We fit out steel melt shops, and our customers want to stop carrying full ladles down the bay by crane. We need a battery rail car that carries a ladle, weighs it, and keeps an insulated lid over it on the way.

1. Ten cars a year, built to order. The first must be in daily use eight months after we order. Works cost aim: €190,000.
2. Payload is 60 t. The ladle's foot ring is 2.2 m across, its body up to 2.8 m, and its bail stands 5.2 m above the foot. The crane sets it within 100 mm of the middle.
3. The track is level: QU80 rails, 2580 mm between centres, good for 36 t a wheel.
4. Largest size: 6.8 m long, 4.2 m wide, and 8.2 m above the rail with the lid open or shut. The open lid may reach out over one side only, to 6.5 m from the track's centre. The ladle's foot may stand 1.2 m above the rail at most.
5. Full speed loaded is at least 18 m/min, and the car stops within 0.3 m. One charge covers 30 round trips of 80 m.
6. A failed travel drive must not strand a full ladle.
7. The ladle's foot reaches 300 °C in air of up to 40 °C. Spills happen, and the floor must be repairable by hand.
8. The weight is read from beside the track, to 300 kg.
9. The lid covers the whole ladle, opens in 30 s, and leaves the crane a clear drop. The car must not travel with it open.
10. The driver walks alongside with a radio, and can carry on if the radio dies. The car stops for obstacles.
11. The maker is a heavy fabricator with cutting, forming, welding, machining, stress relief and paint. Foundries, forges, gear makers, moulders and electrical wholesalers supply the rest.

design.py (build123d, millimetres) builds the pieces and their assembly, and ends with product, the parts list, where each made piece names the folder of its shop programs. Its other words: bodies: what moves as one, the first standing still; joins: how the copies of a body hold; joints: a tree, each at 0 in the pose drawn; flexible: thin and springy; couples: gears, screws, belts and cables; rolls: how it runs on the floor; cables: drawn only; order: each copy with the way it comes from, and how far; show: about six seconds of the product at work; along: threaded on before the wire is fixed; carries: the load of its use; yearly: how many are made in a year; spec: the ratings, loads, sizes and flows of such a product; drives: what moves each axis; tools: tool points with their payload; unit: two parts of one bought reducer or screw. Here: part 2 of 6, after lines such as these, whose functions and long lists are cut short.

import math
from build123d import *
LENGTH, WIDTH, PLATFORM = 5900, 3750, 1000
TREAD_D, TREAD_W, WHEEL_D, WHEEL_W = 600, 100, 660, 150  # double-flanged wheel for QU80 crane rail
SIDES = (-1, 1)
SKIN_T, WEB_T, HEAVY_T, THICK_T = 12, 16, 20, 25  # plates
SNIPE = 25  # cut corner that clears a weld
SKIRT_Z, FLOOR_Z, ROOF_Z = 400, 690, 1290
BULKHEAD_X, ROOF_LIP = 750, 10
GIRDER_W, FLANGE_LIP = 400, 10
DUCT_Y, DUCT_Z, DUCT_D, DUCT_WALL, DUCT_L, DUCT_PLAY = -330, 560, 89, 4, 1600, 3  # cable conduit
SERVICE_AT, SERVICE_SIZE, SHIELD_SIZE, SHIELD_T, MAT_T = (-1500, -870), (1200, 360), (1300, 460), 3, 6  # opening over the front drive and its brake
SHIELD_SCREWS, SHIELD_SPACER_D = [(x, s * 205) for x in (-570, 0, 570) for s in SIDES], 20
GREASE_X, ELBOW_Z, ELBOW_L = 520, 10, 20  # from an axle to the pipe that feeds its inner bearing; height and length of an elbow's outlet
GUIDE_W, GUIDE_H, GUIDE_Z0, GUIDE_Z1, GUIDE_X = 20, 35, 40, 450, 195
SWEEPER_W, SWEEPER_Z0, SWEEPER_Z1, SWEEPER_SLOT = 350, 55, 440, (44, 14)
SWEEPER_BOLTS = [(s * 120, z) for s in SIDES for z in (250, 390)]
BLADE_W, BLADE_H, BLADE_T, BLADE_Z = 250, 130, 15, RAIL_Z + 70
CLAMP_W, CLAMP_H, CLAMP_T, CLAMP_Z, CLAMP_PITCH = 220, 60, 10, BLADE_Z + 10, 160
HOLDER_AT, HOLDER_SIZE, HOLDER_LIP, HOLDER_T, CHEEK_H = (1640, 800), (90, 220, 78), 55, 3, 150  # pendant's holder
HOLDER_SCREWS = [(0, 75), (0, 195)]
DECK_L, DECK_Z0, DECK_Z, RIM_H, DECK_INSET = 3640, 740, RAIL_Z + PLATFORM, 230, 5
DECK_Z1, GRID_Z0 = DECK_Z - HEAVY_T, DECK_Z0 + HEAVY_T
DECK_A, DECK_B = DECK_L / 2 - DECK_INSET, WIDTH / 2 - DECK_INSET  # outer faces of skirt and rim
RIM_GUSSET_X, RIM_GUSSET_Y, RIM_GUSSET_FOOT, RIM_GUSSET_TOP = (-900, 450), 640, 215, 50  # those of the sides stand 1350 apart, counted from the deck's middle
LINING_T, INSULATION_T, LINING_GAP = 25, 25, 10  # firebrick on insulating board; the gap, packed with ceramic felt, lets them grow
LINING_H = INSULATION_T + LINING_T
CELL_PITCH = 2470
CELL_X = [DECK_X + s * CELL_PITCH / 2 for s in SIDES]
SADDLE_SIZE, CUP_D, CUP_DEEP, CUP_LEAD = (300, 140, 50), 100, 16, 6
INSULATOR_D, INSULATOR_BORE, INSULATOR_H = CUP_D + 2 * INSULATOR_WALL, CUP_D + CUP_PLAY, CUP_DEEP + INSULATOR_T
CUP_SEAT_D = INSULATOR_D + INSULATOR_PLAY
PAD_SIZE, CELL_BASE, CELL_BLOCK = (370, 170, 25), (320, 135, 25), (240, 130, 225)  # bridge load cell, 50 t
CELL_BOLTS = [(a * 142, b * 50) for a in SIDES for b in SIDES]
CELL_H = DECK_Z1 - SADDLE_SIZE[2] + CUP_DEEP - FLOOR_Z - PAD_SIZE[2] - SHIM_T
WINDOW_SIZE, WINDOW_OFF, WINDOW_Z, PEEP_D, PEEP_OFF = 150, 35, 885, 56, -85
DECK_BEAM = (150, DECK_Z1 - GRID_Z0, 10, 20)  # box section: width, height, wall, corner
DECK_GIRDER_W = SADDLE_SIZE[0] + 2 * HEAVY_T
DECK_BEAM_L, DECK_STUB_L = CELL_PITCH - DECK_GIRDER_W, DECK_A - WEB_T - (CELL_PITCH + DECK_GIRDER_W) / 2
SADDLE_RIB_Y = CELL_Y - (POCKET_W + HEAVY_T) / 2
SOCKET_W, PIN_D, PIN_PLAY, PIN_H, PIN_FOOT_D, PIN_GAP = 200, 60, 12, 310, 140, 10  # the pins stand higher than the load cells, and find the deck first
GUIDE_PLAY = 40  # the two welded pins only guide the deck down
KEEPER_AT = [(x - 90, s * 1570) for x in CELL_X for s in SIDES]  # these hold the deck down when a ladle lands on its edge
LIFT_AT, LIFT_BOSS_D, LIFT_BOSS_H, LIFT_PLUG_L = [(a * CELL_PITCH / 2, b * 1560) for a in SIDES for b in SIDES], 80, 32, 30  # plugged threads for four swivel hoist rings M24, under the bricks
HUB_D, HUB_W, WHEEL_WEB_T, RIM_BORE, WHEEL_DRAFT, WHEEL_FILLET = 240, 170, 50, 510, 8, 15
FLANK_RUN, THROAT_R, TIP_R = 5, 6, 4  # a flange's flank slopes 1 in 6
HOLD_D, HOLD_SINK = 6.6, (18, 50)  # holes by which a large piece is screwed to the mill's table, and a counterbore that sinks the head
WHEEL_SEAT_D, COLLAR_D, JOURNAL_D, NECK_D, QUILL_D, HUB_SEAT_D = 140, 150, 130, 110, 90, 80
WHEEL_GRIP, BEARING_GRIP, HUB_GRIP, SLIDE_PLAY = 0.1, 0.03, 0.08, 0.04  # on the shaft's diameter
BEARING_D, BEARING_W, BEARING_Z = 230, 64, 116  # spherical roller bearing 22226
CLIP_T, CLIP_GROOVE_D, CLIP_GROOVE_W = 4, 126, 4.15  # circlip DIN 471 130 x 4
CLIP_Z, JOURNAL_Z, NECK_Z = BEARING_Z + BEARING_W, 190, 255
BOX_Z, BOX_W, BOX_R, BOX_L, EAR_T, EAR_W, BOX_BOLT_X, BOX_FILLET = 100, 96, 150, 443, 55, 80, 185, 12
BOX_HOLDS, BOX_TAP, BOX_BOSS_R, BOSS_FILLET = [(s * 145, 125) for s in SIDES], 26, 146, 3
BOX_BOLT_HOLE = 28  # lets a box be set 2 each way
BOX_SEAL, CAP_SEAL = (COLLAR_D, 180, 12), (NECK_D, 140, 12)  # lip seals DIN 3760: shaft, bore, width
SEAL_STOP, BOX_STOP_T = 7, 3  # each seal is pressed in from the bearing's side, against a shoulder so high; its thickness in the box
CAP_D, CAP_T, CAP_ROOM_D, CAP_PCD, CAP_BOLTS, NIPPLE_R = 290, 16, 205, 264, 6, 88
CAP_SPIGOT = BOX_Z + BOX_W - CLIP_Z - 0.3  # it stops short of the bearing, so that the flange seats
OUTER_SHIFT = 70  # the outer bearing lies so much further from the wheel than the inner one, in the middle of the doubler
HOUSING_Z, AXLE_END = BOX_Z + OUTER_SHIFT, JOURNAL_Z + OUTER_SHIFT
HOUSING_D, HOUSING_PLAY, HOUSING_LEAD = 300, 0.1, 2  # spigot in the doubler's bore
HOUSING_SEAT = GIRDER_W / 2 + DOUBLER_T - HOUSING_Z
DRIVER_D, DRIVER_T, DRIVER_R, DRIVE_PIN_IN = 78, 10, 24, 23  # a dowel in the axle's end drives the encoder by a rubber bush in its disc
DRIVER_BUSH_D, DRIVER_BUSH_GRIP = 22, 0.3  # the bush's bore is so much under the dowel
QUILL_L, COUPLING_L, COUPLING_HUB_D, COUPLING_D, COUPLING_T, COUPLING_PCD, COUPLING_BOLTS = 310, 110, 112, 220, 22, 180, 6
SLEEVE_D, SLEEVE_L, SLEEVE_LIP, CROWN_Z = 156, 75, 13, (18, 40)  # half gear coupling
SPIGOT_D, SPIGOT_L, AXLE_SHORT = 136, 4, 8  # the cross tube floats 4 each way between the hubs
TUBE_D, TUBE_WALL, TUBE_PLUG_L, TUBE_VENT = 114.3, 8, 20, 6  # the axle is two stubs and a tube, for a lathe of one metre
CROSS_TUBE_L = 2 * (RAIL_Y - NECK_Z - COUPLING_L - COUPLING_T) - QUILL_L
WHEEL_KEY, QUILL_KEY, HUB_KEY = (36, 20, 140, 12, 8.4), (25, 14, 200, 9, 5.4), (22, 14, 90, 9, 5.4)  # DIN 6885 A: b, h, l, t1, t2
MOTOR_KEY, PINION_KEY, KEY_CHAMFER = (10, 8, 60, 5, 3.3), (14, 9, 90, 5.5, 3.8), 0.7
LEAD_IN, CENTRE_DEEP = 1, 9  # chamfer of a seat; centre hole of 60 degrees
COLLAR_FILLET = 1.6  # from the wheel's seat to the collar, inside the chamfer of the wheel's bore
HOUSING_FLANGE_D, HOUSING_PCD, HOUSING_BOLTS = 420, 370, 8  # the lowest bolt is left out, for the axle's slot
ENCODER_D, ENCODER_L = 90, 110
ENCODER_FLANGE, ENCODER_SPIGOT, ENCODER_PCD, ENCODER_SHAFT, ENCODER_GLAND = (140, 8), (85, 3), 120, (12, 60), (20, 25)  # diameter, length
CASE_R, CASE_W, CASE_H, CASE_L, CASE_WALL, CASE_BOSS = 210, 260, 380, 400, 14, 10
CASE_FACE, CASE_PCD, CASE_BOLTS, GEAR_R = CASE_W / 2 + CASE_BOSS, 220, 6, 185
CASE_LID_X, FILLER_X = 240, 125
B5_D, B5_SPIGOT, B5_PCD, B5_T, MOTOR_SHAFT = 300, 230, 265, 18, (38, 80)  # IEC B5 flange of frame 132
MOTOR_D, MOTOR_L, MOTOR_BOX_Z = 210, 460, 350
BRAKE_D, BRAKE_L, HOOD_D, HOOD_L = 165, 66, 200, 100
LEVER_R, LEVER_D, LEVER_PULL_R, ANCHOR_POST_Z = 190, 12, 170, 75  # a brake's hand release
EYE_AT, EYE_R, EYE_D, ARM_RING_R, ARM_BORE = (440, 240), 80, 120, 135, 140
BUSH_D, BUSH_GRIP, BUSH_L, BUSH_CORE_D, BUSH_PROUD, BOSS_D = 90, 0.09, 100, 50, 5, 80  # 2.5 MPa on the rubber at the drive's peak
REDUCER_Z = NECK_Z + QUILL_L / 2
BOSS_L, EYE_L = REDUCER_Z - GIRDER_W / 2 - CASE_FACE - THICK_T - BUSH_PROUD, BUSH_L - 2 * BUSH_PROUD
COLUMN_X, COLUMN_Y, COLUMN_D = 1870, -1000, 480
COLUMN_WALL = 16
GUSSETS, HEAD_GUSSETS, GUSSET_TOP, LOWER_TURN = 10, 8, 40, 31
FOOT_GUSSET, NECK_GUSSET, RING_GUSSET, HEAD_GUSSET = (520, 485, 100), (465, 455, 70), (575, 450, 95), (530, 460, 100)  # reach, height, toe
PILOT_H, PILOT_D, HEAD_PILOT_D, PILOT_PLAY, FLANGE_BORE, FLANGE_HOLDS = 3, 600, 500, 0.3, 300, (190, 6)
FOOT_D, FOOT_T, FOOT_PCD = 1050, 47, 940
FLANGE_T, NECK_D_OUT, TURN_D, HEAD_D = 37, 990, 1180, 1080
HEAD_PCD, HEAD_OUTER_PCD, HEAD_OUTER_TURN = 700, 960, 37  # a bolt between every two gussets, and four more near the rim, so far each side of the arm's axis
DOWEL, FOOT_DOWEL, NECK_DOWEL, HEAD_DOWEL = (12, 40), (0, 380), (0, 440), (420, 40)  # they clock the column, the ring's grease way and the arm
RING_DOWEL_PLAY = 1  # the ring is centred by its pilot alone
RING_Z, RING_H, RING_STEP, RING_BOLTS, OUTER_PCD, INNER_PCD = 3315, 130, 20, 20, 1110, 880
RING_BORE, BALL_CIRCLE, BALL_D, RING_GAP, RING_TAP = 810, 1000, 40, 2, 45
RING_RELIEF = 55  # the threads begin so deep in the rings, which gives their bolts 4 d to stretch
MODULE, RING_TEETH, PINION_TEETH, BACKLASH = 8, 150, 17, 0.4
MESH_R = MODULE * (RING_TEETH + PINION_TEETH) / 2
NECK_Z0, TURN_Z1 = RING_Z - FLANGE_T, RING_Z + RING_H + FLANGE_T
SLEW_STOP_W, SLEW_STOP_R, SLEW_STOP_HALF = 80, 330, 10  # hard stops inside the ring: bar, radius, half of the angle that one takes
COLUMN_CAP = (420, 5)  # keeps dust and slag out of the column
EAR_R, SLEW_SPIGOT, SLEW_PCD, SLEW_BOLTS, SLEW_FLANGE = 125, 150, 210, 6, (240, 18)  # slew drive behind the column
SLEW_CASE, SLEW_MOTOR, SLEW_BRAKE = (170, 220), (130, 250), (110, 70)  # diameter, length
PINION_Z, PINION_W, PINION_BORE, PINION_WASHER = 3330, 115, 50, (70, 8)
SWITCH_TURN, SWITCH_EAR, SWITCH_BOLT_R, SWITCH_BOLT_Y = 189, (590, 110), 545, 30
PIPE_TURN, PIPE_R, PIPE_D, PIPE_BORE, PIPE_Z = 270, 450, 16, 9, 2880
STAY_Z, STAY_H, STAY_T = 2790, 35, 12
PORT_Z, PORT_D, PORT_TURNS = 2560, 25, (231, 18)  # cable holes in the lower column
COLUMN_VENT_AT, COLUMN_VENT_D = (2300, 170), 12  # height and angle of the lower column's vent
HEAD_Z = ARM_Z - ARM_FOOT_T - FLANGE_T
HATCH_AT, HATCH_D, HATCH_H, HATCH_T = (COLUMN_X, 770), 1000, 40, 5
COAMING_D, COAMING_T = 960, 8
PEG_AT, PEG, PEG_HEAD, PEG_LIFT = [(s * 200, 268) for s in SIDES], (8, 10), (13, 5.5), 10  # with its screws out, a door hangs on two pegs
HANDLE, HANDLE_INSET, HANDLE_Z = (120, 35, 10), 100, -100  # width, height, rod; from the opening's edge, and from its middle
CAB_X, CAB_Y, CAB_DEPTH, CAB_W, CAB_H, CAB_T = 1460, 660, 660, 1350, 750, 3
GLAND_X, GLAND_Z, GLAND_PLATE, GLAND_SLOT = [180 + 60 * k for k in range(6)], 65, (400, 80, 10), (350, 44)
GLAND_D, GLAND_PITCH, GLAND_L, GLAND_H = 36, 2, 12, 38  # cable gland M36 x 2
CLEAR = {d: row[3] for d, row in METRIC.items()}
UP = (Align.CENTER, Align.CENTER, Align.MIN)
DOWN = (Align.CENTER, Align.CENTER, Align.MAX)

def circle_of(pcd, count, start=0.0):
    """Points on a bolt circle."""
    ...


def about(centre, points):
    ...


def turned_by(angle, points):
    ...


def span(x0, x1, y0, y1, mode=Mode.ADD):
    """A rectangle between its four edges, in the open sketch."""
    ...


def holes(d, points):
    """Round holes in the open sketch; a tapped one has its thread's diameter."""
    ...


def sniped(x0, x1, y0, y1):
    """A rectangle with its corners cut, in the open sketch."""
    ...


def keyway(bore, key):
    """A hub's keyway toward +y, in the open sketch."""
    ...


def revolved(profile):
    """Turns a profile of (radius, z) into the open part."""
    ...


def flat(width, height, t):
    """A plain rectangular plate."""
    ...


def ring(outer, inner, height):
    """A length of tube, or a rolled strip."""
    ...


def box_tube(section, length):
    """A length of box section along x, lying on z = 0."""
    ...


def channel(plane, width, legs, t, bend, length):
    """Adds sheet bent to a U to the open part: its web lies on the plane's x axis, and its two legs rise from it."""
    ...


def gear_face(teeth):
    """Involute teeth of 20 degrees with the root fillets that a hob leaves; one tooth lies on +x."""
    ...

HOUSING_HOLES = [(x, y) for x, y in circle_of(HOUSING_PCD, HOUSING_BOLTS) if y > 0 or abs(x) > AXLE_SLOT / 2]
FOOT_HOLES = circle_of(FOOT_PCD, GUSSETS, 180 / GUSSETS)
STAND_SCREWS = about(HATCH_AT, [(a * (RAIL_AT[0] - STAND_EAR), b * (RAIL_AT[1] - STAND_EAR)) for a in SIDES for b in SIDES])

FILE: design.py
def make_roof():
    with BuildPart() as roof:
        with BuildSketch():
            span(BULKHEAD_X - ROOF_LIP, LENGTH / 2, -WIDTH / 2, WIDTH / 2)
            holes(COAMING_D - 2 * COAMING_T, [HATCH_AT])
            holes(PILOT_D + 1, [(COLUMN_X, COLUMN_Y)])
            holes(CLEAR[30], about((COLUMN_X, COLUMN_Y), turned_by(LOWER_TURN, FOOT_HOLES)))
            holes(DOWEL[0], about((COLUMN_X, COLUMN_Y), turned_by(LOWER_TURN, [FOOT_DOWEL])))
            holes(GLAND_D, [(CAB_X + x, DUCT_Y) for x in GLAND_X])
            holes(10, STAND_SCREWS)
        extrude(amount=SKIN_T)
    return roof.part


def shield_sheet(t, hole):
    with BuildPart() as sheet:
        with BuildSketch():
            RectangleRounded(*SHIELD_SIZE, 20)
            holes(hole, SHIELD_SCREWS)
        extrude(amount=t)
    return sheet.part


def make_heat_shield():
    return shield_sheet(SHIELD_T, CLEAR[10])


def make_heat_mat():
    return shield_sheet(MAT_T, SHIELD_SPACER_D + 1)


def make_sweeper_guide():
    return flat(GUIDE_W, GUIDE_Z1 - GUIDE_Z0, GUIDE_H)


def make_sweeper_plate():
    with BuildPart() as plate:
        with BuildSketch():
            span(-SWEEPER_W / 2, SWEEPER_W / 2, SWEEPER_Z0, SWEEPER_Z1)
            with Locations(*SWEEPER_BOLTS):  # it is set down as the blade wears
                SlotOverall(*SWEEPER_SLOT, rotation=90, mode=Mode.SUBTRACT)
            holes(10, [(s * CLAMP_PITCH / 2, CLAMP_Z) for s in SIDES])
        extrude(amount=SKIN_T)
    return plate.part


def make_sweeper_blade():
    with BuildPart() as blade:
        with BuildSketch():
            Rectangle(BLADE_W, BLADE_H)
            holes(CLEAR[10], [(s * CLAMP_PITCH / 2, CLAMP_Z - BLADE_Z) for s in SIDES])
        extrude(amount=BLADE_T)
    return blade.part


def make_blade_clamp():
    with BuildPart() as clamp:
        with BuildSketch():
            RectangleRounded(CLAMP_W, CLAMP_H, 3)
            holes(CLEAR[10], [(s * CLAMP_PITCH / 2, 0) for s in SIDES])
        extrude(amount=CLAMP_T)
    return clamp.part


def make_pendant_holder():
    with BuildPart() as holder:
        channel(Plane.XZ, HOLDER_SIZE[2], (HOLDER_SIZE[1], HOLDER_LIP), HOLDER_T, HOLDER_T, HOLDER_SIZE[0])
        with BuildSketch(Plane.YZ.offset(-HOLDER_SIZE[2] / 2)):
            with Locations(*HOLDER_SCREWS):
                Circle(CLEAR[6] / 2)
        extrude(amount=HOLDER_T, mode=Mode.SUBTRACT)
    return holder.part


def make_holder_cheek():
    with BuildPart() as cheek:
        with BuildSketch():
            with Locations((0, CHEEK_H / 2)):
                RectangleRounded(HOLDER_SIZE[2], CHEEK_H, 2 * HOLDER_T)
        extrude(amount=HOLDER_T)
    return cheek.part


def make_door_peg():
    with BuildPart() as peg:
        Cylinder(6 / 2, 11, align=DOWN)
        Cylinder(PEG[0] / 2, PEG[1], align=UP)
        with Locations((0, 0, PEG[1])):
            Cylinder(PEG_HEAD[0] / 2, PEG_HEAD[1], align=UP)
        with BuildSketch(Plane.XY.offset(PEG[1] + PEG_HEAD[1])):
            RegularPolygon(2, 6, major_radius=False)
        extrude(amount=-3.3, mode=Mode.SUBTRACT)
    return peg.part


def make_handle():
    width, height, rod = HANDLE
    with BuildPart() as handle:
        with BuildLine(Plane.XZ) as bow:
            FilletPolyline((-width / 2, 0), (-width / 2, height), (width / 2, height), (width / 2, 0), radius=1.5 * rod)
        with BuildSketch():
            with Locations((-width / 2, 0)):
                Circle(rod / 2)
        sweep(path=bow.line)
    return handle.part


# ================================================================ weighing deck
def make_deck_plate():
    with BuildPart() as plate:
        with BuildSketch():
            Rectangle(DECK_L, WIDTH)
            holes(24, LIFT_AT)
        extrude(amount=HEAVY_T)
    return plate.part


def make_lifting_boss():
    return ring(LIFT_BOSS_D, 24, LIFT_BOSS_H)


def make_lifting_plug():
    with BuildPart() as plug:
        Cylinder(24 / 2, LIFT_PLUG_L, align=DOWN)
        with BuildSketch():
            RegularPolygon(6, 6, major_radius=False)
        extrude(amount=-11.7, mode=Mode.SUBTRACT)
    return plug.part


def make_deck_end():
    return flat(2 * DECK_B, DECK_Z1 - DECK_Z0, WEB_T)


def make_deck_side():
    with BuildPart() as side:
        with BuildSketch():
            span(WEB_T - DECK_A, DECK_A - WEB_T, DECK_Z0, DECK_Z1)
            with Locations(*[(s * CELL_PITCH / 2 + WINDOW_OFF, WINDOW_Z) for s in SIDES]):  # a load cell is inspected through these
                RectangleRounded(WINDOW_SIZE, WINDOW_SIZE, 20, mode=Mode.SUBTRACT)
            holes(PEEP_D, [(s * CELL_PITCH / 2 + PEEP_OFF, WINDOW_Z) for s in SIDES])
        extrude(amount=WEB_T)
    return side.part


def make_rim_end():
    return flat(2 * DECK_B, RIM_H, SKIN_T)


def make_rim_side():
    return flat(2 * (DECK_A - SKIN_T), RIM_H, SKIN_T)


def make_rim_gusset():
    with BuildPart() as gusset:
        with BuildSketch():
            Polygon((SNIPE / 2, 0), (RIM_GUSSET_FOOT, 0), (RIM_GUSSET_FOOT, LINING_H), (RIM_GUSSET_TOP, RIM_H), (0, RIM_H), (0, SNIPE / 2), align=None)
        extrude(amount=SKIN_T)
    return gusset.part


def make_deck_web():
    with BuildPart() as web:
        with BuildSketch():
            sniped(WEB_T - DECK_B, DECK_B - WEB_T, GRID_Z0, DECK_Z1)
        extrude(amount=HEAVY_T)
    return web.part


def make_deck_flange():
    with BuildPart() as flange:
        with BuildSketch():
            Rectangle(DECK_GIRDER_W + 2 * FLANGE_LIP, 2 * SADDLE_RIB_Y + HEAVY_T)
            holes(20, about((-CELL_X[0], 0), KEEPER_AT[:2]))
        extrude(amount=HEAVY_T)
    return flange.part


def make_deck_rib():
    with BuildPart() as rib:
        with BuildSketch():
            sniped(-SADDLE_SIZE[0] / 2, SADDLE_SIZE[0] / 2, GRID_Z0, DECK_Z1)
        extrude(amount=HEAVY_T)
    return rib.part


def make_deck_beam():
    return box_tube(DECK_BEAM, DECK_BEAM_L)


def make_deck_stub():
    return box_tube(DECK_BEAM, DECK_STUB_L)


def make_cell_saddle():
    with BuildPart() as saddle:
        Box(*SADDLE_SIZE, align=DOWN)
        Hole(CUP_SEAT_D / 2, INSULATOR_H)  # takes the load cell's cup in its insulator
        chamfer(saddle.edges().filter_by(GeomType.CIRCLE).sort_by(Axis.Z)[-1], CUP_LEAD)
    return saddle.part


def make_cell_insulator():
    """A cap over a load cell's cup, so that no metal of the deck touches the cell."""
    with BuildPart() as cap:
        Cylinder(INSULATOR_D / 2, INSULATOR_H, align=DOWN)
        Hole(INSULATOR_BORE / 2, CUP_DEEP)
        levels = cap.edges().filter_by(GeomType.CIRCLE).group_by(Axis.Z)
        chamfer(levels[0] + levels[-1], LEAD_IN)
    return cap.part


def pin_socket(play):
    with BuildPart() as socket:
        with BuildSketch():
            Rectangle(SOCKET_W, SOCKET_W)
            Circle((PIN_D + play) / 2, mode=Mode.SUBTRACT)
        extrude(amount=HEAVY_T)
    return socket.part


def make_stop_socket():
    return pin_socket(PIN_PLAY)


def make_guide_socket():
    return pin_socket(GUIDE_PLAY)


# each gusset's root on the rim, and the way it points
RIM_GUSSETS = [(a * (DECK_A - SKIN_T), b * RIM_GUSSET_Y, 90 + 90 * a) for a in SIDES for b in SIDES] + [(x, b * (DECK_B - SKIN_T), -90 * b) for b in SIDES for x in RIM_GUSSET_X]


def deck_layer(t):
    """A layer of the deck's floor, with a gap at the rim and the gussets."""
    with BuildPart() as layer:
        with BuildSketch():
            Rectangle(2 * (DECK_A - SKIN_T - LINING_GAP), 2 * (DECK_B - SKIN_T - LINING_GAP))
            with Locations(*[Location((x, y), turn) for x, y, turn in RIM_GUSSETS]):
                Rectangle(2 * (RIM_GUSSET_FOOT + LINING_GAP), SKIN_T + 2 * LINING_GAP, mode=Mode.SUBTRACT)
        extrude(amount=t)
    return layer.part

def make_deck_insulation():
    """It bears the ladle through the bricks, and keeps its heat from the deck's plate."""
    # the boards are laid dry and butted, with a loose square over each lifting plug; they are drawn as one layer
    return deck_layer(INSULATION_T)


def make_deck_lining():
    """The ladle stands on it; after a spill, single bricks are renewed by hand."""
    # the bricks are bedded in fireclay; they are drawn as one layer, without the felt in the gaps
    return deck_layer(LINING_T)


def make_load_cell():
    with BuildPart() as cell:
        with BuildSketch():
            RectangleRounded(*CELL_BASE[:2], 8)
            holes(16, CELL_BOLTS)
        extrude(amount=CELL_BASE[2])
        with BuildSketch():
            RectangleRounded(*CELL_BLOCK[:2], 15)  # the sealed bridge in its heat shield
        extrude(amount=CELL_BLOCK[2])
        with Locations((0, 0, CELL_BLOCK[2])):
            Hole(CUP_D / 2 + 6, 40)
        with Locations((0, 0, CELL_H - 48)):
            Sphere(38)
        with Locations((0, 0, CELL_H)):
            Cylinder(CUP_D / 2, 32, align=DOWN)
        chamfer(cell.edges().sort_by(Axis.Z)[-1], LEAD_IN)
    return cell.part


# ================================================================ wheelsets
def wheel_profile():
    hub, rim, web = HUB_D / 2, RIM_BORE / 2, WHEEL_WEB_T / 2
    half = [(WHEEL_SEAT_D / 2, HUB_W / 2 - 2 * LEAD_IN), (WHEEL_SEAT_D / 2 + 2 * LEAD_IN, HUB_W / 2), (hub, HUB_W / 2), (hub + WHEEL_DRAFT, web), (rim - WHEEL_DRAFT, web), (rim, WHEEL_W / 2), (WHEEL_D / 2, WHEEL_W / 2), (WHEEL_D / 2, TREAD_W / 2 + FLANK_RUN), (TREAD_D / 2, TREAD_W / 2)]
    return half + [(r, -z) for r, z in half[::-1]]


def wheel_section():
    with BuildSketch() as half:
        Polygon(*wheel_profile(), align=None)
        for z, radius in ((WHEEL_WEB_T / 2, WHEEL_FILLET), (TREAD_W / 2, THROAT_R), (TREAD_W / 2 + FLANK_RUN, TIP_R)):
            fillet([v for v in half.vertices() if abs(abs(v.Y) - z) < 0.01], radius)
    return half.sketch


def make_wheel():
    with BuildPart() as wheel:
        revolve(Plane.XZ * wheel_section(), axis=Axis.Z)
        with BuildSketch():
            with Locations((0, (WHEEL_SEAT_D / 2 + WHEEL_KEY[4]) / 2)):
                Rectangle(WHEEL_KEY[0], WHEEL_SEAT_D / 2 + WHEEL_KEY[4])
        extrude(amount=HUB_W, both=True, mode=Mode.SUBTRACT)
    return wheel.part


def axle_steps(quill):
    """From the inboard end to the collar: the diameter of each step, and the z at which it begins."""
    drive = [(QUILL_D - SLIDE_PLAY, -NECK_Z - quill)] if quill else []
    return [(HUB_SEAT_D + HUB_GRIP, AXLE_SHORT - NECK_Z - quill - COUPLING_L), *drive, (NECK_D, -NECK_Z), (JOURNAL_D + BEARING_GRIP, -JOURNAL_Z), (WHEEL_SEAT_D + WHEEL_GRIP, LEAD_IN - BEARING_Z), (COLLAR_D, HUB_W / 2)]


def axle_keys(quill):
    """Each key with its seat's diameter and its middle."""
    drive = [(QUILL_KEY, QUILL_D, -REDUCER_Z)] if quill else []
    return [(WHEEL_KEY, WHEEL_SEAT_D, 0), *drive, (HUB_KEY, HUB_SEAT_D, AXLE_SHORT / 2 - NECK_Z - quill - COUPLING_L / 2)]


def stepped(steps, end, way=1):
    """The profile of a shaft's steps from one of its ends, each with its lead-in."""
    ends = [z for _, z in steps[1:]] + [end]
    return [p for (d, z), stop in zip(steps, ends) for p in ((d / 2 - LEAD_IN, z), (d / 2, z + way * LEAD_IN), (d / 2, stop))]


OUTER_STEPS = [(JOURNAL_D + BEARING_GRIP, AXLE_END), (COLLAR_D, BEARING_Z + OUTER_SHIFT)]  # from the outboard end
CLIP_GROOVES = {-1: -CLIP_Z, 1: CLIP_Z + OUTER_SHIFT}  # each side's, at its flank toward the wheel
DRIVE_PIN_HOLE = DRIVE_PIN_IN + 5


def stub_axle(quill):
    steps = axle_steps(quill)
    with BuildPart() as axle:
        start, mouth = steps[0][1], CENTRE_DEEP * math.tan(math.radians(30))
        revolved([(0, start + CENTRE_DEEP), (mouth, start), *stepped(steps, BOX_Z)[:-1], *stepped(OUTER_STEPS, BOX_Z, -1)[-2::-1], (mouth, AXLE_END), (0, AXLE_END - CENTRE_DEEP)])
        fillet(axle.edges().filter_by(GeomType.CIRCLE).filter_by_position(Axis.Z, HUB_W / 2 - 0.1, HUB_W / 2 + 0.1).sort_by(SortBy.RADIUS)[0], COLLAR_FILLET)
        with BuildSketch(Plane.XZ):
            with Locations(*[(CLIP_GROOVE_D / 2 + 2, z + s * CLIP_GROOVE_W / 2) for s, z in CLIP_GROOVES.items()]):
                Rectangle(4, CLIP_GROOVE_W)
        revolve(axis=Axis.Z, mode=Mode.SUBTRACT)
        for key, d, z in axle_keys(quill):
            with BuildSketch(Plane((0, d / 2 - key[3], z), x_dir=(0, 0, 1), z_dir=(0, 1, 0))):
                SlotOverall(key[2], key[0])
            extrude(amount=key[1], mode=Mode.SUBTRACT)
        if quill:  # either drive axle may go to the front, and take the encoder's pin
            with Locations((DRIVER_R, 0, AXLE_END)):
                Hole(DOWEL[0] / 2, DRIVE_PIN_HOLE)
    return axle.part


def make_drive_axle():
    return stub_axle(QUILL_L)


def make_plain_axle():
    return stub_axle(0)


SPACER_BORE, SPACER_L = WHEEL_SEAT_D + 0.2, BEARING_Z - HUB_W / 2


def make_wheel_spacer():
    with BuildPart() as spacer:
        Cylinder(COLLAR_D / 2, SPACER_L, align=UP)
        chamfer(spacer.edges().sort_by(Axis.Z)[-1], LEAD_IN)  # leads the seal on
        Hole(SPACER_BORE / 2)
    return spacer.part


CAP_HOLES, HOUSING_HOLDS = circle_of(CAP_PCD, CAP_BOLTS), circle_of(CAP_PCD, 3, 180 / CAP_BOLTS)
BOX_SHOULDER, BOX_MOUTH, CAP_MOUTH = BEARING_Z - BOX_Z, BOX_SEAL[1] - 2 * SEAL_STOP, CAP_SEAL[1] - 2 * SEAL_STOP


def box_outline():
    """The face of a bearing box: a round body under a foot with two ears."""
    with BuildSketch() as face:
        Circle(BOX_R)
        span(-BOX_L / 2, BOX_L / 2, BOX_R - EAR_T, BOX_R)
        fillet([v for v in face.vertices() if abs(v.Y - BOX_R + EAR_T) < 0.01 and abs(v.X) < BOX_R], BOX_FILLET)
    return face.sketch


def bearing_seats():
    """Cuts the seats of bearing and seal, and the threads for the cap, in the open part.
    Grease comes in through the cap, crosses the bearing, and leaves under that seal, whose lip points out."""
    with Locations((0, 0, BOX_W)):
        CounterBoreHole(BOX_MOUTH / 2, BEARING_D / 2, BOX_W - BOX_SHOULDER)
        Cylinder(BOX_SEAL[1] / 2, BOX_W - BOX_STOP_T, align=DOWN, mode=Mode.SUBTRACT)
    for d, z in ((BOX_SEAL[1], BOX_SHOULDER), (BEARING_D, BOX_W)):
        chamfer([e for e in edges().filter_by(GeomType.CIRCLE) if abs(e.radius - d / 2) + abs(e.arc_center.Z - z) < 0.01], LEAD_IN)
    with Locations(*[(x, y, BOX_W) for x, y in CAP_HOLES]):
        Hole(12 / 2, BOX_TAP)
        Hole(10.3 / 2, BOX_TAP + 6)


def make_bearing_box():
    """It carries a wheel's inner bearing, under a seat in the girder."""
    with BuildPart() as box:
        extrude(box_outline().moved(Pos(0, 0, (BOX_W - EAR_W) / 2)), amount=EAR_W)
        Cylinder(BOX_BOSS_R, BOX_W, align=UP)
        fillet(box.edges().filter_by(GeomType.CIRCLE).filter_by(lambda e: abs(e.radius - BOX_BOSS_R) < 0.01 and 1 < e.arc_center.Z < BOX_W - 1), BOSS_FILLET)
        bearing_seats()
        with Locations(*BOX_HOLDS):
            Hole(HOLD_D / 2)
        with Locations(*[Location((s * BOX_BOLT_X, BOX_R, BOX_W / 2), (90, 0, 0)) for s in SIDES]):
            Hole(BOX_BOLT_HOLE / 2, EAR_T + 1)
    return box.part


def make_bearing_housing():
    """It carries a wheel's outer bearing. Its spigot bears the load in the doubler's bore, and its flange ties the slot."""
    spigot, rim = (HOUSING_D - HOUSING_PLAY) / 2, HOUSING_FLANGE_D / 2
    with BuildPart() as housing:
        revolved([(0, 0), (spigot - HOUSING_LEAD, 0), (spigot, HOUSING_LEAD), (spigot, HOUSING_SEAT), (rim, HOUSING_SEAT), (rim, BOX_W - HOUSING_LEAD), (rim - HOUSING_LEAD, BOX_W), (0, BOX_W)])
        bearing_seats()
        with Locations(*HOUSING_HOLES):
            Hole(CLEAR[16] / 2)
        with Locations(*[(x, y, BOX_W) for x, y in HOUSING_HOLDS]):
            Hole(HOLD_SINK[0] / 2, HOLD_SINK[1])
        with Locations(*[(x, y, BOX_W - HOLD_SINK[1]) for x, y in HOUSING_HOLDS]):
            CounterSinkHole(HOLD_D / 2, HOLD_SINK[0] / 2, counter_sink_angle=118)
    return housing.part


CAP_OUTSIDE = [(BEARING_D / 2 - 0.05 - LEAD_IN, -CAP_SPIGOT), (BEARING_D / 2 - 0.05, LEAD_IN - CAP_SPIGOT), (BEARING_D / 2 - 0.05, 0), (CAP_D / 2, 0), (CAP_D / 2, CAP_T - 2), (CAP_D / 2 - 2, CAP_T)]


def bearing_cap(bore):
    with BuildPart() as cap:
        revolved([(0, 0), (CAP_ROOM_D / 2, 0), (CAP_ROOM_D / 2, -CAP_SPIGOT), *CAP_OUTSIDE, (0, CAP_T)])
        with Locations(*CAP_HOLES):
            Hole(CLEAR[12] / 2)
        with Locations((0, NIPPLE_R)):
            Hole(10 / 2)
        if bore:
            Hole(CAP_MOUTH / 2)
            Cylinder(bore / 2, CAP_SEAL[2], align=UP, mode=Mode.SUBTRACT)
            chamfer([e for e in cap.edges().filter_by(GeomType.CIRCLE) if abs(e.radius - bore / 2) + abs(e.arc_center.Z) < 0.01], LEAD_IN)
    return cap.part


def make_blind_cap():
    return bearing_cap(0)


def make_seal_cap():
    return bearing_cap(CAP_SEAL[1])


ENCODER_HOLES = circle_of(ENCODER_PCD, 4, 45)


def make_encoder_cap():
    with BuildPart() as cap:
        add(bearing_cap(0))
        Hole(ENCODER_SPIGOT[0] / 2)
        chamfer(cap.edges().filter_by(GeomType.CIRCLE).filter_by(lambda e: abs(e.radius - ENCODER_SPIGOT[0] / 2) < 0.01).sort_by(Axis.Z)[-1], LEAD_IN)
        with Locations(*ENCODER_HOLES):
            Hole(6 / 2)
    return cap.part


COUPLING_HOLES = circle_of(COUPLING_PCD, COUPLING_BOLTS)
PLUG_R = TUBE_D / 2 - TUBE_WALL - 0.25
FLANGE_FRONT = [(SPIGOT_D / 2 - 0.03 - LEAD_IN, -SPIGOT_L), (SPIGOT_D / 2 - 0.03, LEAD_IN - SPIGOT_L), (SPIGOT_D / 2 - 0.03, 0), (COUPLING_D / 2, 0)]
FLANGE_BACK = [(PLUG_R - 2, COUPLING_T + TUBE_PLUG_L), (PLUG_R, COUPLING_T + TUBE_PLUG_L - 2), (PLUG_R, COUPLING_T), (COUPLING_D / 2 - 1, COUPLING_T), (COUPLING_D / 2, COUPLING_T - 1)]


def make_tube_flange():
    with BuildPart() as flange:
        revolved([(0, -SPIGOT_L), *FLANGE_FRONT, *FLANGE_BACK[::-1], (0, COUPLING_T + TUBE_PLUG_L)])
        with Locations(*COUPLING_HOLES):
            Hole(CLEAR[16] / 2)
    return flange.part


def make_cross_tube():
    with BuildPart() as tube:
        add(ring(TUBE_D, TUBE_D - 2 * TUBE_WALL, CROSS_TUBE_L))
        with Locations(Location((TUBE_D / 2, 0, CROSS_TUBE_L / 2), (0, 90, 0))):
            Hole(TUBE_VENT / 2, 2 * TUBE_WALL)  # lets the air out as the flanges are welded in
    return tube.part


CASE_HOLES = circle_of(CASE_PCD, CASE_BOLTS)


def make_torque_arm():
    with BuildPart() as arm:
        with BuildSketch():
            reach, slant = math.hypot(*EYE_AT), math.degrees(math.atan2(EYE_AT[1], EYE_AT[0]))
            lean = math.degrees(math.acos((ARM_RING_R - EYE_R) / reach))
            edges = [turned_by(slant + s * lean, [(ARM_RING_R, 0), (EYE_R, 0)]) for s in SIDES]
            Polygon(edges[0][0], *about(EYE_AT, [edges[0][1], edges[1][1]]), edges[1][0], align=None)
            Circle(ARM_RING_R)
            with Locations(EYE_AT):
                Circle(EYE_R)
            holes(ARM_BORE, [(0, 0)])
            holes(EYE_D, [EYE_AT])
            holes(CLEAR[16], CASE_HOLES)
        extrude(amount=THICK_T)
    return arm.part


def make_torque_eye():
    with BuildPart() as eye:
        add(ring(EYE_D, BUSH_D, EYE_L))
        chamfer(eye.edges().group_by(Axis.Z)[-1].sort_by(SortBy.RADIUS)[0], LEAD_IN)
    return eye.part


# ---------------------------------------------------------------- bought parts of the wheelsets
KEY_SEAT = Plane((0, 0, 0), x_dir=(0, 0, 1), z_dir=(0, 1, 0)).location  # a key lies along its shaft, and rises toward +y


def parallel_key(key):
    with BuildPart() as part:
        with BuildSketch():
            SlotOverall(key[2], key[0])
        extrude(amount=key[1])
        chamfer(part.faces().sort_by(Axis.Z)[0].edges() + part.faces().sort_by(Axis.Z)[-1].edges(), KEY_CHAMFER)
    return part.part


def make_coupling_hub():
    # its crowned teeth are drawn as a plain band
    with BuildPart() as hub:
        bore, r, crown, (z0, z1) = HUB_SEAT_D / 2, COUPLING_HUB_D / 2, SPIGOT_D / 2 - 0.04, CROWN_Z
        revolved([(bore, AXLE_SHORT), (r, AXLE_SHORT), (r, z0), (crown - 1, z0), (crown, z0 + 8), (crown, z1 - 8), (crown - 1, z1), (r, z1), (r, COUPLING_L), (bore + 1.5, COUPLING_L), (bore, COUPLING_L - 1.5)])
        with BuildSketch():
            span(-HUB_KEY[0] / 2, HUB_KEY[0] / 2, 0, bore + HUB_KEY[4])
        extrude(amount=COUPLING_L, mode=Mode.SUBTRACT)
    return hub.part


def make_coupling_sleeve():
    with BuildPart() as sleeve:
        Cylinder(COUPLING_D / 2, COUPLING_T, align=UP)
        Cylinder(SLEEVE_D / 2, SLEEVE_L, align=UP)
        chamfer(sleeve.edges().sort_by(Axis.Z)[-1], 4)
        Cylinder(SPIGOT_D / 2, SLEEVE_L - SLEEVE_LIP, align=UP, mode=Mode.SUBTRACT)
        Hole(COUPLING_HUB_D / 2 + 1)  # a ring in this lip keeps the grease in
        with Locations(*COUPLING_HOLES):
            Hole(16 / 2)
    return sleeve.part


def make_torque_bush():
    with BuildPart() as bush:
        Cylinder(BUSH_CORE_D / 2, BUSH_L, align=UP)
        with Locations((0, 0, BUSH_PROUD)):
            Cylinder((BUSH_D + BUSH_GRIP) / 2, EYE_L, align=UP)
        Hole(24.2 / 2)
    return bush.part


RACE_R = 104  # the bearing's outer raceway is a sphere


def make_bearing_outer():
    with BuildPart() as outer:
        Cylinder(BEARING_D / 2, BEARING_W)
        chamfer(outer.edges().filter_by(GeomType.CIRCLE), 2.5)
        Sphere(RACE_R, mode=Mode.SUBTRACT)
    return outer.part


def make_bearing_inner():
    """The inner ring with its two rows of rollers."""
    with BuildPart() as inner:
        with BuildSketch(Plane.XZ):
            Circle(RACE_R - 0.05)
            with GridLocations(0, BEARING_W / 2 - 2, 1, 2):
                Rectangle(BEARING_D, BEARING_W / 2 - 6, align=(Align.MIN, Align.CENTER), mode=Mode.INTERSECT)
            span(0, COLLAR_D / 2 + 3, -BEARING_W / 2, BEARING_W / 2)
            span(0, JOURNAL_D / 2, -BEARING_W, BEARING_W, mode=Mode.SUBTRACT)
        revolve(axis=Axis.Z)
        chamfer([e for e in inner.edges().filter_by(GeomType.CIRCLE) if abs(e.radius - JOURNAL_D / 2) < 0.01], 2.5)
    return inner.part


def make_circlip():
    with BuildPart() as clip:
        with BuildSketch():
            with Locations((0, -2)):
                Circle(CLIP_GROOVE_D / 2 + 9)
            with Locations(*[(s * 12, CLIP_GROOVE_D / 2 + 6) for s in SIDES]):
                Circle(8)
                Circle(2, mode=Mode.SUBTRACT)
            Circle(CLIP_GROOVE_D / 2, mode=Mode.SUBTRACT)
            span(-5, 5, 0, CLIP_GROOVE_D, mode=Mode.SUBTRACT)
        extrude(amount=CLIP_T)
    return clip.part


def lip_seal(size):
    r, h, w = size[0] / 2, (size[1] - size[0]) / 2, size[2]
    section = [(0.93, 0), (1, 0.1), (1, 0.9), (0.93, 1), (0.75, 1), (0.75, 0.3), (0.35, 0.3), (0.35, 0.95), (0.23, 0.95), (0, 0.72), (0.2, 0.3), (0.2, 0)]
    with BuildPart() as seal:
        revolved([(r + a * h, b * w) for a, b in section])
    return seal.part


def make_grease_nipple():
    with BuildPart() as nipple:
        revolved([(0, -5.5), (5, -5.5), (5, 0), (3, 0), (3, 3), (2.45, 4.4), (2.45, 5.8), (3.25, 6.8), (3.25, 7.9), (1.6, 10.5), (0, 10.5)])
        with BuildSketch():
            RegularPolygon(5.5, 6, major_radius=False)
        extrude(amount=3)
    return nipple.part


def make_grease_elbow():
    with BuildPart() as elbow:
        Cylinder(10 / 2, 5.5, align=DOWN)
        Box(14, 14, ELBOW_Z + 7, align=UP)
        with Locations(Location((0, 0, ELBOW_Z), (0, 90, 0))):
            Cylinder(6, ELBOW_L, align=UP)
    return elbow.part


ENCODER_OUTLET = Location((0, ENCODER_D / 2 + ENCODER_GLAND[1], ENCODER_L - 30), (-90, 0, 0))  # its lead leaves upward, behind the skirt


def make_encoder_housing():
    (flange, t), (spigot, deep), bore = ENCODER_FLANGE, ENCODER_SPIGOT, ENCODER_SHAFT[0] / 2 + 0.05
    with BuildPart() as housing:
        revolved([(bore, -deep), (spigot / 2 - 0.05, -deep), (spigot / 2 - 0.05, 0), (flange / 2, 0), (flange / 2, t), (ENCODER_D / 2, t), (ENCODER_D / 2, ENCODER_L), (0, ENCODER_L), (0, ENCODER_SHAFT[1] + 1), (bore, ENCODER_SHAFT[1] + 1)])
        fillet(housing.edges().filter_by(GeomType.CIRCLE).sort_by(Axis.Z)[-1], 8)
        with Locations(ENCODER_OUTLET):
            Cylinder(ENCODER_GLAND[0] / 2, ENCODER_GLAND[1] + 5, align=DOWN)
        with Locations(*ENCODER_HOLES):
            Hole(CLEAR[6] / 2)
    return housing.part


DRIVER_TOP = -ENCODER_SPIGOT[1] - 1


def make_encoder_shaft():
    with BuildPart() as shaft:
        with BuildSketch(Plane.XY.offset(DRIVER_TOP)):
            Circle(DRIVER_D / 2)
            holes(DRIVER_BUSH_D, [(DRIVER_R, 0)])
        extrude(amount=-DRIVER_T)
        with Locations((0, 0, DRIVER_TOP)):
            Cylinder(ENCODER_SHAFT[0] / 2, ENCODER_SHAFT[1] - DRIVER_TOP, align=UP)
    return shaft.part


def make_encoder_bush():
    # NBR of 55 Shore A, bonded in the disc as sold: it is pushed over the greased pin by hand, and gives to the axle's run-out
    with BuildPart() as bush:
        add(ring(DRIVER_BUSH_D, DOWEL[0] - DRIVER_BUSH_GRIP, DRIVER_T))
        chamfer(bush.edges().filter_by(GeomType.CIRCLE).group_by(Axis.Z)[0].sort_by(SortBy.RADIUS)[0], LEAD_IN)
    return bush.part


QUILL_OD, INPUT_D = 130, 70
B5_HOLES = circle_of(B5_PCD, 4, 45)
MOTOR_FACE = Plane((CASE_L, 0, 0), x_dir=(0, 0, 1), z_dir=(-1, 0, 0))


def make_reducer_housing():
    with BuildPart() as case:
        with BuildSketch():
            Circle(CASE_R)
            with Locations(((CASE_L - 20) / 2, 0)):
                RectangleRounded(CASE_L - 20, CASE_H, 30)
        extrude(amount=CASE_W / 2, both=True)
        Cylinder(ARM_RING_R, 2 * CASE_FACE)
        with BuildSketch(MOTOR_FACE):
            Circle(B5_D / 2)
        extrude(amount=25)
        with BuildSketch(Plane.XZ.offset(-CASE_H / 2)):  # inspection lid
            with Locations((CASE_LID_X, 0)):
                RectangleRounded(160, 180, 12)
        extrude(amount=-8)
        with Locations(Location((FILLER_X, CASE_H / 2, 0), (-90, 0, 0)), Location((CASE_LID_X, -CASE_H / 2 + 13, 0), (90, 0, 0)), Location((230, -60, 13 - CASE_W / 2), (180, 0, 0))):
            Cylinder(14, 25, align=UP)  # filler with breather and dipstick, drain plug and sight glass
        with BuildSketch():
            Circle(CASE_R - CASE_WALL)
            span(0, 250, CASE_WALL - CASE_H / 2, CASE_H / 2 - CASE_WALL)
        extrude(amount=CASE_W / 2 - CASE_WALL, both=True, mode=Mode.SUBTRACT)
        Hole(QUILL_OD / 2 + 0.05)
        with Locations(*[(x, y, CASE_FACE) for x, y in CASE_HOLES]):
            Cylinder(16 / 2, 23, align=DOWN, mode=Mode.SUBTRACT)
        with Locations(MOTOR_FACE):
            Cylinder(B5_SPIGOT / 2, 5, align=UP, mode=Mode.SUBTRACT)
            Cylinder(INPUT_D / 2 + 0.05, CASE_L - GEAR_R, align=UP, mode=Mode.SUBTRACT)
            with Locations(*B5_HOLES):
                Cylinder(12 / 2, 22, align=UP, mode=Mode.SUBTRACT)
    return case.part


def make_reducer_output():
    with BuildPart() as quill:
        with BuildSketch():
            Circle(QUILL_OD / 2)
            Circle(QUILL_D / 2, mode=Mode.SUBTRACT)
            keyway(QUILL_D, QUILL_KEY)
        extrude(amount=QUILL_L / 2, both=True)
        with BuildSketch():
            Circle(GEAR_R)  # the last wheel of the train
            Circle(QUILL_OD / 2, mode=Mode.SUBTRACT)
        extrude(amount=40, both=True)
    return quill.part


def make_reducer_input():
    end = CASE_L - GEAR_R - 0.2
    with BuildPart() as shaft:
        revolved([(0, 6), (INPUT_D / 2, 6), (INPUT_D / 2, 151), (55, 151), (55, 170), (35, end), (0, end)])
        with BuildSketch():
            Circle(MOTOR_SHAFT[0] / 2)
            span(-MOTOR_KEY[0] / 2, MOTOR_KEY[0] / 2, 0, MOTOR_SHAFT[0] / 2 + MOTOR_KEY[4])
        extrude(amount=MOTOR_SHAFT[1] + 2, mode=Mode.SUBTRACT)
    return shaft.part


def make_motor_stator():
    with BuildPart() as stator:
        r = MOTOR_D / 2
        revolved([(20.05, 4), (B5_SPIGOT / 2 - 0.03, 4), (B5_SPIGOT / 2 - 0.03, 0), (B5_D / 2, 0), (B5_D / 2, -B5_T), (r, -B5_T), (r, -MOTOR_L), (20.05, -MOTOR_L), (20.05, 30 - MOTOR_L), (70, 30 - MOTOR_L), (70, -40), (20.05, -40)])
        with BuildSketch(Plane.XY.offset(-B5_T)):
            with PolarLocations(r, 24, 7.5):  # cooling ribs
                Rectangle(16, 5)
        extrude(amount=-260)
        with Locations((0, r + 25, -MOTOR_BOX_Z)):
            Box(120, 90, 130)  # flameproof terminal box
        with Locations(*B5_HOLES):
            Hole(CLEAR[12] / 2)
    return stator.part


def make_motor_rotor():
    with BuildPart() as rotor:
        revolved([(0, MOTOR_SHAFT[1]), (MOTOR_SHAFT[0] / 2 - 1, MOTOR_SHAFT[1]), (MOTOR_SHAFT[0] / 2, MOTOR_SHAFT[1] - 1), (MOTOR_SHAFT[0] / 2, 0), (20, 0), (20, -60), (55, -60), (69, -90), (69, -300), (50, -330), (50, -410), (20, -410), (20, -MOTOR_L), (15, -MOTOR_L), (15, -MOTOR_L - 40), (0, -MOTOR_L - 40)])
        with BuildSketch(Plane((0, MOTOR_SHAFT[0] / 2 - MOTOR_KEY[3], MOTOR_SHAFT[1] / 2 + 3), x_dir=(0, 0, 1), z_dir=(0, 1, 0))):
            SlotOverall(MOTOR_KEY[2], MOTOR_KEY[0])
        extrude(amount=MOTOR_KEY[1])
    return rotor.part


def brake_magnet(d, length):
    """Coil body and armature plate of a spring brake, round the room of its disc."""
    with BuildPart() as magnet:
        revolved([(0.42 * d, 0), (d / 2, 0), (d / 2, 2 - length), (d / 2 - 2, -length), (0.15 * d, -length), (0.15 * d, -11.1), (0.42 * d, -11.1)])
        with Locations(Location((0, LEVER_R, -length / 2), (90, 0, 0))):  # the release lever is drawn in one with it
            Cylinder(LEVER_D / 2, LEVER_R - 0.45 * d, align=UP)
            Sphere(LEVER_D)
    return magnet.part


def brake_disc(d, bore):
    with BuildPart() as disc:
        revolved([(bore / 2, -0.05), (0.39 * d, -0.05), (0.39 * d, -11), (0.14 * d, -11), (0.14 * d, -30), (bore / 2, -30)])
    return disc.part


def make_brake_hood():
    with BuildPart() as hood:
        Cylinder(HOOD_D / 2, HOOD_L, align=DOWN)
        fillet(hood.edges().sort_by(Axis.Z)[0], 15)
        with BuildSketch(Plane.XY.offset(-ANCHOR_POST_Z)):  # post for the release cable's sheath
            span(-12, 12, 0, LEVER_PULL_R + 12)
            holes(9, [(0, LEVER_PULL_R)])
        extrude(amount=-8)
        Cylinder(HOOD_D / 2 - 5, HOOD_L - 10, align=DOWN, mode=Mode.SUBTRACT)
        Box(LEVER_D + 2, HOOD_D, ANCHOR_POST_Z - 15, align=(Align.CENTER, Align.MIN, Align.MAX), mode=Mode.SUBTRACT)  # slot for the lever
    return hood.part


# ================================================================ column
def make_lower_tube():
    with BuildPart() as tube:
        with BuildSketch():
            Circle(COLUMN_D / 2)
            Circle(COLUMN_D / 2 - COLUMN_WALL, mode=Mode.SUBTRACT)
        extrude(amount=NECK_Z0 - ROOF_Z - FOOT_T)
        with Locations(*[Rot(0, 0, turn) * Location((COLUMN_D / 2, 0, PORT_Z - ROOF_Z - FOOT_T), (0, 90, 0)) for turn in PORT_TURNS]):
            Hole(PORT_D / 2, 2 * COLUMN_WALL)
        with Locations(Rot(0, 0, COLUMN_VENT_AT[1]) * Location((COLUMN_D / 2, 0, COLUMN_VENT_AT[0] - ROOF_Z - FOOT_T), (0, 90, 0))):
            Hole(COLUMN_VENT_D / 2, 2 * COLUMN_WALL)
    return tube.part


def make_upper_tube():
    return ring(COLUMN_D, COLUMN_D - 2 * COLUMN_WALL, HEAD_Z - TURN_Z1)


FLANGE_HOLD_AT = circle_of(2 * FLANGE_HOLDS[0], FLANGE_HOLDS[1])
HEAD_HOLES = circle_of(HEAD_PCD, HEAD_GUSSETS, 180 / HEAD_GUSSETS) + [p for s in SIDES for p in circle_of(HEAD_OUTER_PCD, 2, s * HEAD_OUTER_TURN)]
INNER_HOLES, OUTER_HOLES = (circle_of(pcd, RING_BOLTS, 180 / RING_BOLTS) for pcd in (INNER_PCD, OUTER_PCD))
SLEW_HOLES = circle_of(SLEW_PCD, SLEW_BOLTS, 30)
SWITCH_HOLES = turned_by(SWITCH_TURN, [(SWITCH_BOLT_R, s * SWITCH_BOLT_Y) for s in SIDES])
PIPE_AT = turned_by(PIPE_TURN, [(PIPE_R, 0)])[0]
TURN_PILOT_D = BALL_CIRCLE + 2 * RING_GAP


def flange_pilot(d, t):
    """Adds the pilot that centres a column flange, and the holes in its middle, to the open part."""
    with Locations((0, 0, t)):
        Cylinder((d - PILOT_PLAY) / 2, PILOT_H, align=UP)
    chamfer(edges().sort_by(Axis.Z)[-1], LEAD_IN)
    with Locations(*FLANGE_HOLD_AT):
        Hole(HOLD_D / 2)
    Hole(FLANGE_BORE / 2)


def round_flange(d, t, pilot, bolt, points, dowel=None):
    with BuildPart() as flange:
        with BuildSketch():
            Circle(d / 2)
            holes(CLEAR[bolt], points)
            if dowel:
                holes(DOWEL[0], [dowel])
        extrude(amount=t)
        flange_pilot(pilot, t)
    return flange.part


def make_foot_flange():
    """It lies on its back here, so its dowel is mirrored across x."""
    return round_flange(FOOT_D, FOOT_T, PILOT_D, 30, FOOT_HOLES, (FOOT_DOWEL[0], -FOOT_DOWEL[1]))


def make_turning_flange():
    return round_flange(TURN_D, FLANGE_T, TURN_PILOT_D, 24, OUTER_HOLES)


def make_head_flange():
    return round_flange(HEAD_D, FLANGE_T, HEAD_PILOT_D, 30, HEAD_HOLES, HEAD_DOWEL)

def make_neck_flange():
    with BuildPart() as flange:
        with BuildSketch():
            Circle(NECK_D_OUT / 2)
            span(0, MESH_R, -EAR_R, EAR_R)  # ear for the slew drive
            with Locations((MESH_R, 0)):
                Circle(EAR_R)
            with Locations(Rot(0, 0, SWITCH_TURN)):  # ear for the limit switch
                Rectangle(*SWITCH_EAR, align=(Align.MIN, Align.CENTER))
            holes(SLEW_SPIGOT, [(MESH_R, 0)])
            holes(12, about((MESH_R, 0), SLEW_HOLES))
            holes(10, SWITCH_HOLES)
            holes(PIPE_D, [PIPE_AT])
            holes(CLEAR[24], INNER_HOLES)
            holes(DOWEL[0], [NECK_DOWEL])
        extrude(amount=FLANGE_T)
        flange_pilot(RING_BORE, FLANGE_T)
    return flange.part


def column_gusset(reach, height, toe):
    with BuildPart() as gusset:
        with BuildSketch():
            r = COLUMN_D / 2
            Polygon((r + SNIPE, 0), (reach, 0), (reach, toe), (r + GUSSET_TOP, height), (r, height), (r, SNIPE), align=None)
        extrude(amount=HEAVY_T)
    return gusset.part


def make_foot_gusset():
    return column_gusset(*FOOT_GUSSET)


def make_neck_gusset():
    return column_gusset(*NECK_GUSSET)


def make_ring_gusset():
    return column_gusset(*RING_GUSSET)


def make_head_gusset():
    return column_gusset(*HEAD_GUSSET)


def slew_stop_half(y):
    """Half of a stop's length, so far outside its middle."""
    return (SLEW_STOP_R + y) * math.tan(math.radians(SLEW_STOP_HALF))


def make_slew_stop():
    """Its ends point to the column's axis, so that two stops meet face to face."""
    with BuildPart() as stop:
        with BuildSketch():
            w = SLEW_STOP_W / 2
            Polygon((-slew_stop_half(-w), -w), (slew_stop_half(-w), -w), (slew_stop_half(w), w), (-slew_stop_half(w), w), align=None)
        extrude(amount=SLEW_STOP_W)
    return stop.part


def make_column_cap():
    with BuildPart() as cap:
        Cylinder(COLUMN_CAP[0] / 2, COLUMN_CAP[1], align=UP)
    return cap.part


PIPE_L, NIPPLE_TAP = RING_Z - PIPE_Z, 12


def make_grease_pipe():
    with BuildPart() as pipe:
        with BuildSketch():
            Circle(PIPE_D / 2)
            Circle(PIPE_BORE / 2, mode=Mode.SUBTRACT)
        extrude(amount=PIPE_L)
        with Locations((0, 0, 0), (0, 0, PIPE_L - NIPPLE_TAP)):
            Cylinder(10 / 2, NIPPLE_TAP, align=UP, mode=Mode.SUBTRACT)
    return pipe.part


def make_pipe_stay():
    with BuildPart() as stay:
        with BuildSketch():
            r0, r1, z1 = COLUMN_D / 2, PIPE_R - PIPE_D / 2, PIPE_Z + 15
            Polygon((r0, STAY_Z), (r1, z1), (r1, z1 + STAY_H), (r0, STAY_Z + STAY_H), align=None)
        extrude(amount=STAY_T)
    return stay.part


def make_slew_pinion():
    with BuildPart() as pinion:
        with BuildSketch():
            add(gear_face(PINION_TEETH))
            Circle(PINION_BORE / 2, mode=Mode.SUBTRACT)
            keyway(PINION_BORE, PINION_KEY)
        extrude(amount=PINION_W)
        Cone(PINION_BORE / 2 + LEAD_IN, PINION_BORE / 2, LEAD_IN, align=UP, mode=Mode.SUBTRACT)
    return pinion.part


def make_pinion_washer():
    return ring(PINION_WASHER[0], CLEAR[12], PINION_WASHER[1])


# ---------------------------------------------------------------- bought parts of the column
def make_ring_inner():
    with BuildPart() as inner:
        with BuildSketch(Plane.XZ):
            span(RING_BORE / 2, BALL_CIRCLE / 2 - RING_GAP, 0, RING_H - RING_STEP)
            with Locations((BALL_CIRCLE / 2, RING_H / 2)):
                Circle(BALL_D / 2)  # the row of balls
            span(BALL_CIRCLE / 2 - RING_GAP, BALL_CIRCLE / 2 + 8, RING_STEP - 5, RING_STEP - 0.1)  # lip seal
        revolve(axis=Axis.Z)
        with Locations(*INNER_HOLES):
            Cylinder(24 / 2, RING_RELIEF + RING_TAP, align=UP, mode=Mode.SUBTRACT)
            Cylinder(CLEAR[24] / 2, RING_RELIEF, align=UP, mode=Mode.SUBTRACT)
        with Locations(NECK_DOWEL):
            Cylinder((DOWEL[0] + RING_DOWEL_PLAY) / 2, DOWEL[1] / 2 + 2, align=UP, mode=Mode.SUBTRACT)
        with Locations(PIPE_AT):  # grease way to the balls
            Cylinder(PIPE_BORE / 2, RING_H / 2 + 5, align=UP, mode=Mode.SUBTRACT)
        with Locations(Rot(0, 0, PIPE_TURN) * Location((PIPE_R, 0, RING_H / 2), (0, 90, 0))):
            Cylinder(3, BALL_CIRCLE / 2 - PIPE_R + BALL_D, align=UP, mode=Mode.SUBTRACT)
    return inner.part


def make_ring_outer():
    with BuildPart() as outer:
        with BuildSketch(Plane.XY.offset(RING_STEP)):
            add(gear_face(RING_TEETH))
            Circle(TURN_PILOT_D / 2, mode=Mode.SUBTRACT)
        extrude(amount=RING_H - RING_STEP)
        with Locations((0, 0, RING_H / 2)):
            Torus(BALL_CIRCLE / 2, BALL_D / 2 + 0.05, mode=Mode.SUBTRACT)
        with Locations(*[(x, y, RING_H) for x, y in OUTER_HOLES]):
            Cylinder(24 / 2, RING_RELIEF + RING_TAP, align=DOWN, mode=Mode.SUBTRACT)
            Cylinder(CLEAR[24] / 2, RING_RELIEF, align=DOWN, mode=Mode.SUBTRACT)
    return outer.part


def make_dowel():
    with BuildPart() as dowel:
        Cylinder(DOWEL[0] / 2, DOWEL[1], align=UP)
        chamfer(dowel.edges().filter_by(GeomType.CIRCLE), DOWEL[0] / 10)
    return dowel.part


SLEW_SHOULDER = PINION_Z - NECK_Z0
SLEW_END = SLEW_SHOULDER + PINION_W - 2


def make_slew_reducer():
    with BuildPart() as case:
        r, length = SLEW_CASE[0] / 2, SLEW_CASE[1]
        revolved([(30.05, 45), (55, 45), (60, 14), (SLEW_SPIGOT / 2 - 1, 14), (SLEW_SPIGOT / 2 - 0.03, 13), (SLEW_SPIGOT / 2 - 0.03, 0), (SLEW_FLANGE[0] / 2, 0), (SLEW_FLANGE[0] / 2, -SLEW_FLANGE[1]), (r, -SLEW_FLANGE[1]), (r, 20 - length), (SLEW_MOTOR[0] / 2, -length), (10.05, -length), (10.05, 20 - length), (r - 15, 30 - length), (r - 15, -40), (30.05, -40)])
        with Locations(*SLEW_HOLES):
            Hole(CLEAR[12] / 2)
    return case.part
